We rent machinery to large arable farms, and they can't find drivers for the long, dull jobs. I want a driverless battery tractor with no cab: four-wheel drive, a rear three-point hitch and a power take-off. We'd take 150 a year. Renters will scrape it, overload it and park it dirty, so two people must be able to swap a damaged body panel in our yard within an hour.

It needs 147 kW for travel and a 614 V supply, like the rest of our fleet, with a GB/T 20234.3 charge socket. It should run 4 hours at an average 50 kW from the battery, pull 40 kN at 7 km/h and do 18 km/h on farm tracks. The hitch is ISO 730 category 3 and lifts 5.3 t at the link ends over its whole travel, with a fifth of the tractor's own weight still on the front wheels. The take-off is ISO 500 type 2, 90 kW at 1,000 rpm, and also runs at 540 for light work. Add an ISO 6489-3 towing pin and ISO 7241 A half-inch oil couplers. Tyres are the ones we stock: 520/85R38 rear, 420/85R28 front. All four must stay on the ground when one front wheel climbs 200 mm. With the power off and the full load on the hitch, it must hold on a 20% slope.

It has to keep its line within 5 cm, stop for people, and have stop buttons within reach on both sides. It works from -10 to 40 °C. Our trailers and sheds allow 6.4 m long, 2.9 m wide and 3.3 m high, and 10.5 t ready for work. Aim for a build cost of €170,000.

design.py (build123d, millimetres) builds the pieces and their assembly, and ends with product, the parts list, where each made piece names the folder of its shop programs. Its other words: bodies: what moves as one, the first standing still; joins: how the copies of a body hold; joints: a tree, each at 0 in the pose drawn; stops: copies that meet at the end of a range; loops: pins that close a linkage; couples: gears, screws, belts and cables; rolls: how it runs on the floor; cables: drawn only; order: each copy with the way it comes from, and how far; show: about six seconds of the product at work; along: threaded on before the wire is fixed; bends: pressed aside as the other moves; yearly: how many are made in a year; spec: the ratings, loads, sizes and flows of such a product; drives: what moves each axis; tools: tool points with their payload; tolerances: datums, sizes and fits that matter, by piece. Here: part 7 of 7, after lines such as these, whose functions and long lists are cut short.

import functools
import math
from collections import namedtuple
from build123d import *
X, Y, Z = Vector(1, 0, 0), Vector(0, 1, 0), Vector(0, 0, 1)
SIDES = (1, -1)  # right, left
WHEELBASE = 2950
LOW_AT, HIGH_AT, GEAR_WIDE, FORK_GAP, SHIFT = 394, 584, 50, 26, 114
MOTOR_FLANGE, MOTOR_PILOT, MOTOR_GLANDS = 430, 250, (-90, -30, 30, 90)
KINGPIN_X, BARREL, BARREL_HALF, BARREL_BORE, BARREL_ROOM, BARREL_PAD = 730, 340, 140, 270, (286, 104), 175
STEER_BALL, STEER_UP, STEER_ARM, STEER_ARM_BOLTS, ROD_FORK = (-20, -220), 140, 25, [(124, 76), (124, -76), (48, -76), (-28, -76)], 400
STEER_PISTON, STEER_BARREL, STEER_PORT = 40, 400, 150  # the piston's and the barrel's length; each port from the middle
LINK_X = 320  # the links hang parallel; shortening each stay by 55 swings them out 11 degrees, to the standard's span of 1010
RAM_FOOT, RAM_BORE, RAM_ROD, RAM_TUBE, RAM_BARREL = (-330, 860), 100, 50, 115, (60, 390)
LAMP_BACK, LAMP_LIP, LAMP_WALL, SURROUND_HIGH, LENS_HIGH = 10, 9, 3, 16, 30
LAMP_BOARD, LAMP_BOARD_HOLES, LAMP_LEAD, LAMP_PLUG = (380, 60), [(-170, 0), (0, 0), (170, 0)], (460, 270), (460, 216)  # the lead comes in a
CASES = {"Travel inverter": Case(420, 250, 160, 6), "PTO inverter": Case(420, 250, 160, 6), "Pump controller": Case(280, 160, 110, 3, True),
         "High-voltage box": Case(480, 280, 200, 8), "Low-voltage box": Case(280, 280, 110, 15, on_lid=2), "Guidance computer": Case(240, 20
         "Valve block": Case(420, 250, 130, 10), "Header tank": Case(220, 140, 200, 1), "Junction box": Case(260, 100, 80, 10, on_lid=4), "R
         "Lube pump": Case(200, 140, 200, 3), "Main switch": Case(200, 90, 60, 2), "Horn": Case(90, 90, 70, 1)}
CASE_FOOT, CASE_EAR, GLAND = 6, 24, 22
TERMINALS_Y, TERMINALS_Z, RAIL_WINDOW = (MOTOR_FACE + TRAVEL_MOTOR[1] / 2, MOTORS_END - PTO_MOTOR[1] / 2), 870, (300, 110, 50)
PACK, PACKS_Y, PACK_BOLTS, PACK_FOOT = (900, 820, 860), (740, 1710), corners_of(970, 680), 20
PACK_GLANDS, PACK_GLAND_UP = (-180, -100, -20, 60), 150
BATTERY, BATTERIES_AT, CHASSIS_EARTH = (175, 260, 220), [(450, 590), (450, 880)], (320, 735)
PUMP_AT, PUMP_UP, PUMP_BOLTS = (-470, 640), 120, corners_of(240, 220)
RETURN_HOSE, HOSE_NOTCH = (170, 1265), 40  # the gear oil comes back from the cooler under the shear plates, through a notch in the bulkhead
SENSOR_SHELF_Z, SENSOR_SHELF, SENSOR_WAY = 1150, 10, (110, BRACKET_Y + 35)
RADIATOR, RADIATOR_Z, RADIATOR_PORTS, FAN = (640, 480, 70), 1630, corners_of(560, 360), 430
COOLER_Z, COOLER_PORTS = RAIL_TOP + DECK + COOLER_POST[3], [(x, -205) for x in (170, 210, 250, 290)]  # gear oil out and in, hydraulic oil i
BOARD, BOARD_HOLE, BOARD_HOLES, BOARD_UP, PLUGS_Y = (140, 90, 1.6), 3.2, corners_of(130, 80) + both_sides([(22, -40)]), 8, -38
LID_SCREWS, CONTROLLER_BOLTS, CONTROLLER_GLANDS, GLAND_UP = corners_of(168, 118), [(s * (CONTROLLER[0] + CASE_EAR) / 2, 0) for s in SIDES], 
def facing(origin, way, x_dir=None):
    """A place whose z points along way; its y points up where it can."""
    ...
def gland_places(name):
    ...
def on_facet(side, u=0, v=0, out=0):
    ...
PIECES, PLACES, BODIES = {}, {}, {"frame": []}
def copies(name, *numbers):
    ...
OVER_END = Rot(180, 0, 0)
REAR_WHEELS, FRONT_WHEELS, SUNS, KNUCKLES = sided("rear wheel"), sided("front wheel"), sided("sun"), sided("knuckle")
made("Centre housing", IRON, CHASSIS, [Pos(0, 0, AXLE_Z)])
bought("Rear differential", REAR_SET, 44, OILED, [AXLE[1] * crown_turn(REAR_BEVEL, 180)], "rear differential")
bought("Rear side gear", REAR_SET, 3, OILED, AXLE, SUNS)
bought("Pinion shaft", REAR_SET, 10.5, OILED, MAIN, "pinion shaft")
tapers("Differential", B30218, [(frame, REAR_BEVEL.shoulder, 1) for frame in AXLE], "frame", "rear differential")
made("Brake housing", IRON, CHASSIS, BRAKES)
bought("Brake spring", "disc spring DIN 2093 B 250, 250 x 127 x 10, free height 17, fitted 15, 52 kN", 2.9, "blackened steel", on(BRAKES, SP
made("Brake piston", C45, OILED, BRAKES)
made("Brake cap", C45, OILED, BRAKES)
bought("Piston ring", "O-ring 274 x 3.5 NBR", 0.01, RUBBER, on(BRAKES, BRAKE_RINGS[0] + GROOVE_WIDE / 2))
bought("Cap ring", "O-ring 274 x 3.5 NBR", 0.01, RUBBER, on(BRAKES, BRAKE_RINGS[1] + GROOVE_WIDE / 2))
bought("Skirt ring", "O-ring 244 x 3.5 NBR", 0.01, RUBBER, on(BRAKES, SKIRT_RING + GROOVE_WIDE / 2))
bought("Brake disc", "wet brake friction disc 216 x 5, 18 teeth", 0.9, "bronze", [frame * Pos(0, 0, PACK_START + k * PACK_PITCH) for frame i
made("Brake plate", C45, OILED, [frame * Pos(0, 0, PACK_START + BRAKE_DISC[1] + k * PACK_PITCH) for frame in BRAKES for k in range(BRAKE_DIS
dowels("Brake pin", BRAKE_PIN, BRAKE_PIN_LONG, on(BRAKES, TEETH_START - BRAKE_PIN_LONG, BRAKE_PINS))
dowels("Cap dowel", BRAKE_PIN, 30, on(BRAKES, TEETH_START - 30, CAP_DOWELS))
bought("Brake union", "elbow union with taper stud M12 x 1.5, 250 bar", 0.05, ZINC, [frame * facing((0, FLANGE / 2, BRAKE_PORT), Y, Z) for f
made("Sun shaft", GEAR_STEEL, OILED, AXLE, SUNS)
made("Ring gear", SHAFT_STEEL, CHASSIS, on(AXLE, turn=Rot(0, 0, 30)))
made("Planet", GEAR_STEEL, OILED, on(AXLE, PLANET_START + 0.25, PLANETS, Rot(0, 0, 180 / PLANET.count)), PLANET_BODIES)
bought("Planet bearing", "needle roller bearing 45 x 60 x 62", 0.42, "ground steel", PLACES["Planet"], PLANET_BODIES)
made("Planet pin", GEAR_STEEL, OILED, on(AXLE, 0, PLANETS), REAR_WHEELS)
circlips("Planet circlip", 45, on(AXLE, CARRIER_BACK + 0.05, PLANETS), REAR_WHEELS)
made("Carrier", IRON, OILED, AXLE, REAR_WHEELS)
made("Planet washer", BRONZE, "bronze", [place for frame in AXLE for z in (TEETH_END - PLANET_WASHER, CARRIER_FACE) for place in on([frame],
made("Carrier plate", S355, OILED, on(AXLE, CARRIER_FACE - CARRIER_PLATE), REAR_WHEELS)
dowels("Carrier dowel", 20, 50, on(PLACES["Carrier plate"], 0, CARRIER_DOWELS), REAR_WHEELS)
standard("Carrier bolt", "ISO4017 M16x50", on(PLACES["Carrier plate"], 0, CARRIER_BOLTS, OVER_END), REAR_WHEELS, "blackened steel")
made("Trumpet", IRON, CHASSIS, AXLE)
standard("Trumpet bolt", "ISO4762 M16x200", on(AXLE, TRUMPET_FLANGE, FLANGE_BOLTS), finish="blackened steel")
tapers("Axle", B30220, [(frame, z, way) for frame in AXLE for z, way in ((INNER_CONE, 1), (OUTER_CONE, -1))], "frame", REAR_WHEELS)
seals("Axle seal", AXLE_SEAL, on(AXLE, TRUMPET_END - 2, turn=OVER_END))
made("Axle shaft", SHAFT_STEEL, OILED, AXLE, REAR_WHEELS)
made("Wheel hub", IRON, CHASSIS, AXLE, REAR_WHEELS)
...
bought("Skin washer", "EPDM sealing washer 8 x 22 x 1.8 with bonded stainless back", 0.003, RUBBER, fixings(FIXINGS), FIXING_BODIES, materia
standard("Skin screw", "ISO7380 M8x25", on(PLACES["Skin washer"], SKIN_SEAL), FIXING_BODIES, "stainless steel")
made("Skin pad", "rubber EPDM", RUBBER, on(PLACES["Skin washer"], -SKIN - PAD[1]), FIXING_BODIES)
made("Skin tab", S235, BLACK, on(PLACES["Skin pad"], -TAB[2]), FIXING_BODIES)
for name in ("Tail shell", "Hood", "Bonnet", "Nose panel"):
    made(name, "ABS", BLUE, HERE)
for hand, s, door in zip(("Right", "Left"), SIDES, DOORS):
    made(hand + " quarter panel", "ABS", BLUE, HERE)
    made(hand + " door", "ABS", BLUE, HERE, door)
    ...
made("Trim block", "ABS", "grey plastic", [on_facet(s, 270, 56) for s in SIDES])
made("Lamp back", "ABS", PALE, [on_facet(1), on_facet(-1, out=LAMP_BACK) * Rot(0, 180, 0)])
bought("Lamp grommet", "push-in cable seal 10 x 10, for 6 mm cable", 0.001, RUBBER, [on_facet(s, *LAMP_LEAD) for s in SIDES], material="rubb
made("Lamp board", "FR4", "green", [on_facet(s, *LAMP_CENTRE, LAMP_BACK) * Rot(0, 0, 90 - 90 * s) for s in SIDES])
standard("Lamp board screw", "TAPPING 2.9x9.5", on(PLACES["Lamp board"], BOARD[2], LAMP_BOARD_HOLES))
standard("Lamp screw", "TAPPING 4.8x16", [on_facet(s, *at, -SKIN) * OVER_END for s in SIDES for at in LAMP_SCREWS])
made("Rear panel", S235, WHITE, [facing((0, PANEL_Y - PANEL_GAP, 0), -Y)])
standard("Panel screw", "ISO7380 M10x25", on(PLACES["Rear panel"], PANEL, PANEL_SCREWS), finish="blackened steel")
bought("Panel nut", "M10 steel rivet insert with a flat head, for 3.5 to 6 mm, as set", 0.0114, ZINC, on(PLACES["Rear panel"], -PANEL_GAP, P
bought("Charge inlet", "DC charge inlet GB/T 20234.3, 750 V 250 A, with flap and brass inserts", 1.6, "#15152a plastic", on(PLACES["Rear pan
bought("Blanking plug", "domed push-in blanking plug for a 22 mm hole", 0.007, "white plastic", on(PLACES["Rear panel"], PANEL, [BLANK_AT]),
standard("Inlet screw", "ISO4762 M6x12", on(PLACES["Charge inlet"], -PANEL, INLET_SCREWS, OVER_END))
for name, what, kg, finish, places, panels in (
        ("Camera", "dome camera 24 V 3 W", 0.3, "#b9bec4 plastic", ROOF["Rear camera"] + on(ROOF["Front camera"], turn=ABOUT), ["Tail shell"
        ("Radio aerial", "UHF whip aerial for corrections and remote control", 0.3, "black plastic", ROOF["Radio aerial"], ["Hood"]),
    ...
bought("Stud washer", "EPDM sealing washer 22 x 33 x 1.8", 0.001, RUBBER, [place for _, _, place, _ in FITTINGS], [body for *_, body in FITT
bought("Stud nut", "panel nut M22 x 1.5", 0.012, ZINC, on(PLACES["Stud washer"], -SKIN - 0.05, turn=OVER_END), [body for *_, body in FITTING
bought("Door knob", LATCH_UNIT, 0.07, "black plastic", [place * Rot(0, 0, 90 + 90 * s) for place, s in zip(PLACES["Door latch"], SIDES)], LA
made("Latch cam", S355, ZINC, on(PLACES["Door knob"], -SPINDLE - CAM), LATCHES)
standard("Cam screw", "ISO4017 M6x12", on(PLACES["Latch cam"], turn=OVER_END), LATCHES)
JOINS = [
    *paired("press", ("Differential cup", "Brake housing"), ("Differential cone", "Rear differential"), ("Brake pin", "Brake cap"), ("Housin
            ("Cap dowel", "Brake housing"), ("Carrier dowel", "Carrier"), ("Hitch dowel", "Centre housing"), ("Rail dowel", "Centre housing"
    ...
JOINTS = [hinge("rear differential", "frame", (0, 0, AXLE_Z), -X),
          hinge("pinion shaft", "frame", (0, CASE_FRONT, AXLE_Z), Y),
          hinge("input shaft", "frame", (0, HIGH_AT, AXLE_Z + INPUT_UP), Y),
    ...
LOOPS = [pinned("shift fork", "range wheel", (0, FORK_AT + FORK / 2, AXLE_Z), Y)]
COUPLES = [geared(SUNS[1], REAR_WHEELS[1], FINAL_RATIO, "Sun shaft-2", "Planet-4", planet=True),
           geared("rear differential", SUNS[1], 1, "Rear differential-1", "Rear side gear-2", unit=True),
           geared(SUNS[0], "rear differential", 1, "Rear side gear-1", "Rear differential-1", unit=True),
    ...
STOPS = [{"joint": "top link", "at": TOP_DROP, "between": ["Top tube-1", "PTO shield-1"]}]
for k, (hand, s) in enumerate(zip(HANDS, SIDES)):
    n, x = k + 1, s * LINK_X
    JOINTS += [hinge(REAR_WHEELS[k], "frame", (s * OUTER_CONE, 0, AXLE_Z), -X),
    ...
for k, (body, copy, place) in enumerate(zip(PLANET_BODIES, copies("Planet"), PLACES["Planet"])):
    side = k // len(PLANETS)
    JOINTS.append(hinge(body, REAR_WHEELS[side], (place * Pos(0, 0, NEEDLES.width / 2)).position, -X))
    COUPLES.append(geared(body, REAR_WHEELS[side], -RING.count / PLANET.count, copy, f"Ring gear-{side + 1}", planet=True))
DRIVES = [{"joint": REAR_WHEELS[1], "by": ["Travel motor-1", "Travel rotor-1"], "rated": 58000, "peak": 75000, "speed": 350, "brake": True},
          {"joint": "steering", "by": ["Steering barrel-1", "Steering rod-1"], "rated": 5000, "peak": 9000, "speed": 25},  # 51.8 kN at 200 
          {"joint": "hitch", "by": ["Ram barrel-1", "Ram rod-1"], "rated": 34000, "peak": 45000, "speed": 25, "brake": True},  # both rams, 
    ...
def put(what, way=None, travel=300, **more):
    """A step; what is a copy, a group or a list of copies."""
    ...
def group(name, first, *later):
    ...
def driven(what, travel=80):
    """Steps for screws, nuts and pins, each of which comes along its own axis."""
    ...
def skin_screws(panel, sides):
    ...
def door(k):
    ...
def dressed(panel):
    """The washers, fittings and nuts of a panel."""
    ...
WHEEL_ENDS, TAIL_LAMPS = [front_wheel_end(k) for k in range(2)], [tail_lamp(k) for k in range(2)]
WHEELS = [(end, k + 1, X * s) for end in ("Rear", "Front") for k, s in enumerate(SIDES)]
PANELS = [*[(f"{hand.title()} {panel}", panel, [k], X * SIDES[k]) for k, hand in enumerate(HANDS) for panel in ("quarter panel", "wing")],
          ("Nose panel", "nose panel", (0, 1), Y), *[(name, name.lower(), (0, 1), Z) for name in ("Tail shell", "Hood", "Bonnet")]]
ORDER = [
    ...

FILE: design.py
    group("rear panel", "Rear panel-1", put(["Charge inlet-1", "Blanking plug-1"], -Y), *driven("Inlet screw")), put("@rear panel", path=[[0, -35, 0], [0, 0, 300], [0, -150, 0], [0, 0, 1000]]), *driven("Panel screw"),
    *door(0), *door(1), TAIL_LAMPS[0][0], TAIL_LAMPS[1][0]]
for name, panel, sides, way in PANELS:
    extras = dressed(name) + (TAIL_LAMPS[0][1] + TAIL_LAMPS[1][1] if name == "Tail shell" else [])
    ORDER += [group(name.lower(), name + "-1", *extras), put("@" + name.lower(), way, 600)] if extras else [put(name + "-1", way, 600)]
    ORDER += skin_screws(panel, sides)
for end, n, out in WHEELS:
    ORDER += [group(f"{end.lower()} wheel {n}", f"{end} rim-{n}", put(f"{end} disc-{n}", out), put(f"{end} tyre-{n}", out, 550)), put(f"@{end.lower()} wheel {n}", out, 700)]
ORDER += driven("Wheel bolt", 300)


# ======== Cables and hoses
ORANGE, LEAD, EARTH, HOSE, COOLANT = "#e8701a plastic", "black plastic", "#8fb81e plastic", "black rubber", "#2a4f9a rubber"


def port(name, at, way, copy=0):
    """A connection on a piece: its place, and the way the cable leaves."""
    return PLACES[name][copy] * facing(at, way)


def gland(name, k, copy=0):
    return PLACES[name][copy] * gland_places(name)[k] * Pos(0, 0, GLAND)


def outlet(name, d, copy):
    return port(name, (1.5 * d, 0, d / 2 + 8), X, copy)


def stud(name, copy=0):
    return port(name, (0, 0, -20), -Z, copy)


def pack_gland(copy, k):
    return port("Battery pack", (PACK[0] / 2 + GLAND, PACK_GLANDS[k], PACK_GLAND_UP), X, copy)


def motor_gland(motor, k):
    return facing((190 + GLAND, TERMINALS_Y[motor] + MOTOR_GLANDS[k], TERMINALS_Z), X)


def radiator_port(k):
    return port("Radiator", (*RADIATOR_PORTS[k], -GLAND), -Z)


def cooler_port(k):
    return port("Oil cooler", (*COOLER_PORTS[k], -GLAND), -Z)


def controller_lead(k):
    return port("Controller case", (CONTROLLER_GLANDS[k], PLUGS_Y, GLAND_UP), -Y)


def remote(copy, x, y):
    return port("Coupler bank", (x, y, 0), -Z, copy)


def battery_post(copy, end):
    return port("Auxiliary battery", (0, 90 * end, BATTERY[2]), Z, copy)


def run(d, finish, start, *route, onto=None):
    """A cable from one connection round corners to another, bent to 3.4 diameters. A corner is (x, y, z) or (x, y, z, body);
    a number in its place is a corner that far out from the nearer connection. onto: the body that carries the far end."""
    *corners, end = route
    corners = [tuple(((end if k else start) * Pos(0, 0, c)).position) if isinstance(c, (int, float)) else c for k, c in enumerate(corners)]
    points = [start.position, *[Vector(c[:3]) for c in corners], end.position]
    bodies = [c[3] if len(c) > 3 else "frame" for c in corners]
    bodies[-1] = onto or bodies[-1]
    through = [(bodies[0], points[0], (points[1] - points[0]).normalized())]
    for body, before, corner, after in zip(bodies, points, points[1:], points[2:]):
        a, b = (corner - before).normalized(), (after - corner).normalized()
        reach = 3.4 * d * math.tan(math.radians(max(a.get_angle(b), 25)) / 2)
        through += [(body, corner - a * reach, a)] * ((corner - a * reach - through[-1][1]).length > 3) + [(body, corner + b * reach, b)]
    through = through[:len(through) - ((points[-1] - through[-1][1]).length <= 3)] + [(bodies[-1], points[-1], through[-1][2])]
    return {"d": d, "finish": finish, "through": [[body, list(point), list(way)] for body, point, way in through]}


HV, LV, GUIDANCE, JUNCTION, VALVES = (functools.partial(gland, name) for name in ("High-voltage box", "Low-voltage box", "Guidance computer", "Junction box", "Valve block"))
INVERTERS = ("Travel inverter", "PTO inverter")
AERIALS = [stud("Stub aerial", 0), stud("Camera", 0), stud("Satellite antenna", 0), stud("Satellite antenna", 1), stud("Camera", 1), stud("Stub aerial", 1), stud("Radio aerial")]
# Rails: 614 V, 500 A, from the two packs through the contactors and fuses of the high-voltage box; 24 V, 110 A, from the DC converter and two 12 V batteries through the low-voltage box.
# The main switch lies in the batteries' plus lead; opening it also drops the contactors, and so the converter.
# Travel motor, 300 A peak, and PTO motor, 230 A: each from its inverter by a three-core orange cable, with a lead for its resolver. Pump motors, 2 x 30 A: from the pump controller.
# Steering, hitch, range, front clutch and brake release: eight valve coils of 1 A, switched by the controller board. Springs apply the brakes and the clutch whenever their coils are off.
# The wheel angle sensor has 24 V and CAN from the controller board. The PTO sensor, the remote valves and the right ram's stroke sensor reach that board by the trunk, and the range's end switches by the junction box.
# Both fans, the coolant pumps, the lube pump, the horn and the headlamps: relays in the junction box.
# The four stop buttons, the bumper's edge and the operator's radio stop open the safety relay, which drops the contactors and the valves' supply. Aerials, cameras, lidar and both radars: guidance computer.
# Each 614 V case is bonded by its cable's screen to the high-voltage box; that box, the body, the chassis and the 24 V minus meet on the two earth screws.
CABLES = [
    # 614 V
    run(26, ORANGE, HV(0), 170, (560, 1100, 1710), (565, 1400, 1510), 93, pack_gland(1, 0)),
    run(26, ORANGE, HV(1), 70, (565, 420, 1510), 93, pack_gland(0, 0)),
    run(14, ORANGE, HV(2), 60, (560, 190, 1240), (560, 1450, 1240), (670, 1575, 1000), 53, gland("DC converter", 0)),
    run(14, ORANGE, HV(3), 60, (520, 190, 1200), (520, 1060, 1200), (670, 1165, 1000), 53, gland("Pump controller", 0)),
    run(26, ORANGE, HV(4), 110, (440, 235, 1240), (440, 1130, 1240), (440, 1260, 920), 93, gland("PTO inverter", 0)),
    run(26, ORANGE, HV(5), 95, (320, 220, 1250), (320, 520, 920), 93, gland("Travel inverter", 0)),
    run(26, ORANGE, port("Charge inlet", (0, 0, -30), -Z), 30, (-60, -90, 1745), (-55, 235, 1745), 108, HV(7)),
    *[run(26, ORANGE, gland(name, 2), 143, motor_gland(k, 1 + 2 * k)) for k, name in enumerate(INVERTERS)],
    run(18, ORANGE, gland("Pump controller", 2), 100, (720, 1900, 775), (300, 2060, 775), (-300, 2060, 775), (-300, 1000, 775), (-345, 820, 970), 75, port("Pump unit", (-50, 0, PUMP_UP + 130), -X)),
    # 24 V and signals
    *[run(8, LEAD, gland(name, 1), 143, 50, motor_gland(k, 2 * k)) for k, name in enumerate(INVERTERS)],
    run(8, LEAD, LV(0), 35, 30, GUIDANCE(10)),
    run(8, LEAD, LV(1), 110, (100, 240, 1620), 40, HV(6)),
    *[run(8, LEAD, LV(2 + k), 160 + 15 * k, (610 - 100 * k, 290 + 15 * k, 1470 - 60 * k), (610 - 100 * k, PACKS_Y[k] + PACK_GLANDS[1], 1470 - 60 * k), 38, pack_gland(k, 1)) for k in range(2)],
    *[run(8, LEAD, LV(4 + k), 80, (-490, 260, 1590 - 20 * k), (-550, 500 + 20 * k, 1490 + 20 * k), (-550, 520 + 20 * k, 1330), (300, 520 + 20 * k, 1330) if k == 0 else (480, 540, 1330),
          *([] if k == 0 else [(480, 620, 1270), (480, 1280, 1270)]), 100 - 35 * k, port(name, (-CASES[name].long / 2, 60, 100), -X)) for k, name in enumerate(INVERTERS)],
    run(8, LEAD, LV(6), 70, (-490, 260, 1530), (-568, 545, 1450), (-565, 560, 1330), (595, 560, 1330), (595, 600, 1160), (595, 1130, 1160), (660, 1250, 1000), 43, gland("Pump controller", 1)),
    run(14, LEAD, LV(7), 60, (-510, 260, 1490), (-585, 560, 1450), (-585, 600, 1330), (570, 600, 1330), (590, 720, 1275), (590, 1560, 1275), (670, 1705, 1000), 53, gland("DC converter", 1)),
    *[run(12, finish, LV(8 + k), 50, (-540 - 20 * k, 240, 1490), (-600 - 15 * k, 740 + 30 * k, 1490), (-600 - 15 * k, 760 + 30 * k, 1330), (615, 760 + 30 * k, 1330), *rest)
      for k, (finish, *rest) in enumerate((("red plastic", (615, 760, 1000), (555, 900, 1000), (555, 2025, 1000), 83, gland("Main switch", 1)), (LEAD, (615, 790, 1100), 90, battery_post(1, 1))))],
    run(12, "red plastic", battery_post(0, -1), 60, (530, 600, 1000), (530, 1935, 1000), 83, gland("Main switch", 0)),
    run(12, LEAD, battery_post(0, 1), 45, 45, battery_post(1, -1)),
    run(6, LEAD, LV(10), 25, (-470, 150, 1435), (-110, 100, 1435), 265, remote(1, 28, 0)),
    run(6, LEAD, remote(1, 30, -16), 50, 50, remote(0, -30, -16)),
    run(6, LEAD, remote(0, 28, 0), 370, (LINK_X, -45, 1335), 70, port("Ram barrel", (0, RAM_TUBE / 2, RAM_BARREL[1] - 40), Y), onto="right ram barrel"),
    run(6, LEAD, LV(11), 25, (-490, 150, 1410), (-190, 60, 1410), (-190, -100, 1275), (-150, -365, 1275), (-150, -365, 1110), (-150, -420, 800), 36, port("Sensor", (0, 0, 34), Z)),
    *[run(6, LEAD, LV(12 + k), 30, (-510 - 15 * k, 155, 1990), (s * 540, -300, 1990), 100, on_facet(s, *LAMP_LEAD, LAMP_BACK) * OVER_END) for k, s in enumerate(SIDES)],
    *[run(3, LEAD, on_facet(s, *LAMP_LEAD, LAMP_BACK), 21, 21 - BOARD[2], on_facet(s, *LAMP_PLUG, LAMP_BACK + BOARD[2])) for s in SIDES],  # its two cores, on to the board's socket
    *[run(6, LEAD, LV(15 + k), 130, (s * 480, 230, 1873), (s * 600, 400, 1873), (s * 600, 1120, 1873), 200, stud("Stop button", 2 + k)) for k, s in enumerate(SIDES)],
    run(16, LEAD, LV(14), (-540, 2300, 1665), (-225, 2700, 1450), (-225, 2850, 1348), 58, JUNCTION(9)),
    run(10, LEAD, JUNCTION(4), 40, (10, 2830, 1440), (0, 2420, 1440), 101, controller_lead(1)),
    run(11, LEAD, controller_lead(0), 190, (-45, 2330, 860), (-280, 2200, 850), (-305, 1900, 960), 53, VALVES(0)),
    run(6, LEAD, controller_lead(2), 190, (100, 2330, 900), (165, 2540, 660), (200, 2740, 660, "front axle"), (260, 2830, 760, "front axle"), (480, 2950, 820, "front axle"), (640, 2950, 950, "front axle"),
        (KINGPIN_X, WHEELBASE, 950, "front axle"), port("Steering sensor", (0, 0, 26), Z)),
    *[run(6, LEAD, JUNCTION(1 + 6 * k), 40, (s * 85, 2830, 1780), 250, stud("Stop button", k)) for k, s in enumerate(SIDES)],
    *[run(7, LEAD, JUNCTION(2 + 4 * k), 80, (s * 60, 2870, 1620), (s * 420, 3500, 1760), 250, stud("Headlamp", k)) for k, s in enumerate(SIDES)],
    *[run(7, LEAD, JUNCTION(8 * k), 110, (s * 170, 2920, 1400), (s * 200, 3280, 1430), 33, gland("Coolant pump", 1, k)) for k, s in enumerate(SIDES)],
    run(9, LEAD, JUNCTION(5), 120, (-15, 2910, 1580), (-270, 3400, RADIATOR_Z), 45, port("Radiator", (FAN / 2 + 10, 0, -50), X)),
    run(6, LEAD, JUNCTION(3), 125, (35, 2920, 1560), (215, 3050, 1560), (215, 3130, 1280), (215, 3720, 1280), (200, 3820, 1335), (*SENSOR_WAY, 1335), (*SENSOR_WAY, 1080),
        (260, 4010, 930), (260, 4370, 680), (260, 4485, 680), port("Safety edge", (260, 15, 29), Z)),
    run(6, LEAD, JUNCTION(10), 60, (135, 2780, 1480), (135, 3200, 1480), (0, 3340, 1480), 43, gland("Horn", 0)),
    run(8, LEAD, JUNCTION(11), 120, (290, 2560, 1640), (290, 2335, 1700), 65, port("Oil cooler", (-FAN / 2 - 10, 0, -50), -X)),
    run(6, LEAD, JUNCTION(12), 70, (-90, 2350, 1480), (-110, 2350, 900), (-160, 2200, 735), (-128, 900, 735), (-128, 870, 760), port("Shift barrel", (0, -19, 135), -Y)),
    run(7, LEAD, JUNCTION(13), 100, (-90, 2365, 1510), (-342, 2330, 1330), (-342, 2200, 950), 108, gland("Lube pump", 1)),
    *[run(6, LEAD, GUIDANCE(k), 150, (-20 * k, 280, 2300 - 8 * k), *[(-20 * k, min(end.position.Y - 60, 2400), 2300 - 8 * k)] * (end.position.Y > 400), 60, end) for k, end in enumerate(AERIALS)],

    *[run(8, LEAD, GUIDANCE(7 + k), 60, (-140 - 20 * k, 190, 2235), (-110 - 20 * k, 2275, 2235), (-110 - 20 * k, 2275, 1250), (x, 3780, 1250), (x, 3860, 1335), (x, SENSOR_WAY[1], 1335),
          (x, SENSOR_WAY[1], end.position.Z), 35, end) for k, (x, end) in enumerate(((-60, gland("Lidar", 0)), (-SENSOR_WAY[0], gland("Radar", 0))))],
    run(8, LEAD, GUIDANCE(9), 60, (-180, 190, 2397), 115, gland("Radar", 0, 1)),
    # earth
    run(6, EARTH, port("High-voltage box", (CASES["High-voltage box"].long / 2, -60, 60), X), 40, 54, port("Earth screw", (0, 0, 8), Z)),
    run(8, EARTH, port("Earth screw", (0, 0, -16), -Z), 50, (265, 150, 1500), (275, 300, 1250), (275, 640, 1000), (275, 735, 860), 60, port("Earth screw", (0, 0, 8), Z, 1)),
    run(8, EARTH, battery_post(1, 1) * facing((-9, 0, -8), -X), 100, (335, 830, 800), 45, port("Earth screw", (0, 6.5, 4.5), Y, 1)),
    # oil
    run(34, HOSE, port("Tank filter", (0, -30, 45), -Y, 1), 150, 150, port("Pump unit", (0, -340, PUMP_UP), -Y)),
    run(22, HOSE, port("Pump unit", (0, -240, PUMP_UP + 55), Z), 205, 110, port("Valve block", (210, -60, 65), X)),
    run(22, HOSE, port("Valve block", (-210, 90, 65), -X), 515, 78, cooler_port(2)),
    run(22, HOSE, cooler_port(3), 78, (-420, 2285, 1258), 250, port("Tank filter", (0, 30, 45), Y)),
    run(22, HOSE, outlet("Oil union", 24, 0), 100, (-342, 1100, 660), (-342, 1920, 660), gland("Lube pump", 2)),
    run(18, HOSE, gland("Lube pump", 0), 65, (-275, 2285, 993), (-255, 2285, 1330), 78, cooler_port(1)),
    run(18, HOSE, cooler_port(0), 78, *[(-RETURN_HOSE[0], y, RETURN_HOSE[1]) for y in (2285, 520)], 50, outlet("Oil union", 24, 1)),
    *[run(14, HOSE, VALVES(1 + k), 110 + 25 * k, (-305, 1900, 903 - 25 * k), (-280, 2100 + 60 * k, 810 - 10 * k), (s * 135, 2300, 800), (s * 135, 2450, 720), (s * STEER_PORT, STEER_Y, 720, "front axle"),
          port("Steering barrel", (STEER_BALL[1], STEER_UP - 42, s * STEER_PORT), -Y)) for k, s in enumerate(SIDES)],
    *[run(20, HOSE, VALVES(3 + k), 200 - 25 * k, (-272, 940, 813 + 25 * k), (-272, 280 + 25 * k, 813 + 25 * k), (-280, 210 + 25 * k, 1335 + 25 * k), (s * 140, 20 + 80 * k, 1335 + 25 * k), 300, remote(1 - k, 0, 0))
      for k, s in enumerate(SIDES[::-1])],
    run(20, HOSE, remote(1, 0, -30), 110, 110, remote(0, 0, -30)),  # the oil passes through both remote valves and back
    run(18, HOSE, VALVES(5), 150, (-272, 940, 863), (-272, 430, 863), (-LINK_X, 250, 1200), (-LINK_X, -100, 1200), 80, port("Ram barrel", (0, RAM_TUBE / 2 + 18, RAM_BARREL[1] - 100), Y, 1), onto="left ram barrel"),
    run(18, HOSE, VALVES(6), 125, (-272, 940, 888), (-272, 450, 888), (-272, 300, 1330), (150, 280, 1330), (LINK_X, 0, 1230), 80, port("Ram barrel", (0, RAM_TUBE / 2 + 18, RAM_BARREL[1] - 100), Y), onto="right ram barrel"),
    run(8, HOSE, VALVES(7), 100, (-272, 940, 913), (-275, 470, 913), (-340, 380, 1045), 85, outlet("Brake union", 12, 1)),
    run(8, HOSE, VALVES(8), 80, (-272, 940, 933), (-272, 480, 933), (-272, 330, 1320), (0, 330, 1320), (200, 190, 1275), (290, 190, 1170), 35, outlet("Brake union", 12, 0)),
    run(14, HOSE, VALVES(9), 55, (-255, 1220, 958), (-255, 1110, 875), 90, port("Shift barrel", (0, 0, SHIFT + 50), Z)),
    run(10, HOSE, port("Valve block", (210, -40, 22), X), 250, (-251, 990, 905), (-187, 900, 850), 40, port("Shift barrel", (19, 0, 22), X)),
    run(10, HOSE, port("Valve block", (210, -90, 14), X), 200, (-250, 1040, 890), (-190, 960, 830), 112, port("Clutch case", (78, 0, 225), X)),
    # coolant: one loop through the drives, one through the packs
    *[run(20, COOLANT, radiator_port(3 - 2 * k), 120, 75, gland("Coolant pump", 2 - 2 * k, k)) for k in range(2)],
    run(20, COOLANT, gland("Coolant pump", 0), 75, (240, 2450, 1356), (300, 2270, 1250), (320, 1900, 1250), (320, 1880, 940), 73, gland("PTO inverter", 5)),
    run(20, COOLANT, gland("PTO inverter", 4), 110, (385, 1570, 850), 160, motor_gland(1, 1)),
    run(20, COOLANT, motor_gland(1, 0), 70, 70, motor_gland(0, 3)),
    run(20, COOLANT, gland("Travel inverter", 3), 143, motor_gland(0, 2)),
    run(20, COOLANT, gland("Travel inverter", 4), 70, (480, 1110, 943), (480, 1110, 1130), (480, 2000, 1130), (400, 2290, 1150), (340, 2290, 1560), 200, radiator_port(2)),
    run(20, COOLANT, gland("Coolant pump", 2, 1), 85, (-255, 2370, 1400), (545, 2330, 1440), (545, 2100, 1510), 73, pack_gland(1, 3)),
    run(20, COOLANT, pack_gland(1, 2), 73, (545, 1560, 1440), (545, 930, 1440), 73, pack_gland(0, 3)),
    run(20, COOLANT, pack_gland(0, 2), 85, (490, 720, 1800), (490, 2300, 1800), 200, radiator_port(0)),
    run(10, COOLANT, gland("Header tank", 0), 50, (0, 3200, 1860), port("Radiator", (0, 232, 0), -Z))]

HITCH_LOAD = 52000  # N at the link ends
# The holes for the dowels and pins of each pair get their last cut through both pieces, clamped as they will stay; the two are then kept as a set
REAMED_TOGETHER = [["Carrier", "Carrier plate"], ["Trumpet", "Axle bracket"], *[["Centre housing", name] for name in ("Right rail", "Left rail", "Hitch plate", "Gearbox housing", "PTO housing")]]

product = {
    "name": "Cabless autonomous battery tractor",
    "yearly": 150,
    "pieces": PIECES,
    "bodies": BODIES,
    "joins": JOINS,
    "joints": JOINTS,
    "stops": STOPS,
    "loops": LOOPS,
    "couples": COUPLES,
    "drives": DRIVES,
    "bends": [["Top link clip-1", "Top tube-1"]],
    "tools": [{"on": ball_copy, "at": list(place.position), "payload_kg": round(HITCH_LOAD / 2 / 9.81)} for ball_copy, place in zip(copies("Hitch ball"), PLACES["Hitch ball"])],
    "rolls": {"along": [0, 1, 0], "wheels": [list(pair) for pair in zip(REAR_WHEELS + FRONT_WHEELS, copies("Rear tyre") + copies("Front tyre"))], "driven_by": REAR_WHEELS[1]},
    "cables": CABLES,
    "order": ORDER,
    "tolerances": {"together": REAMED_TOGETHER},
    "show": [{"move": {"hitch": 15, "range": SHIFT}, "light": True, "seconds": 0.7},
             {"move": {"hitch": -50, "range": 0}, "seconds": 2.2},
             {"move": {REAR_WHEELS[1]: 180, "PTO": 1440, "fan": 1440, "oil fan": 1440}, "seconds": 2, "steady": True},
             {"move": {"hitch": 0, "steering": -40}, "seconds": 1.7},
             {"move": {"steering": 0}, "seconds": 1.6}],
    "spec": {"grams": 8400000,
             "size": [5700, 2590, 2950], "volts": 614, "watts": 147000},
}
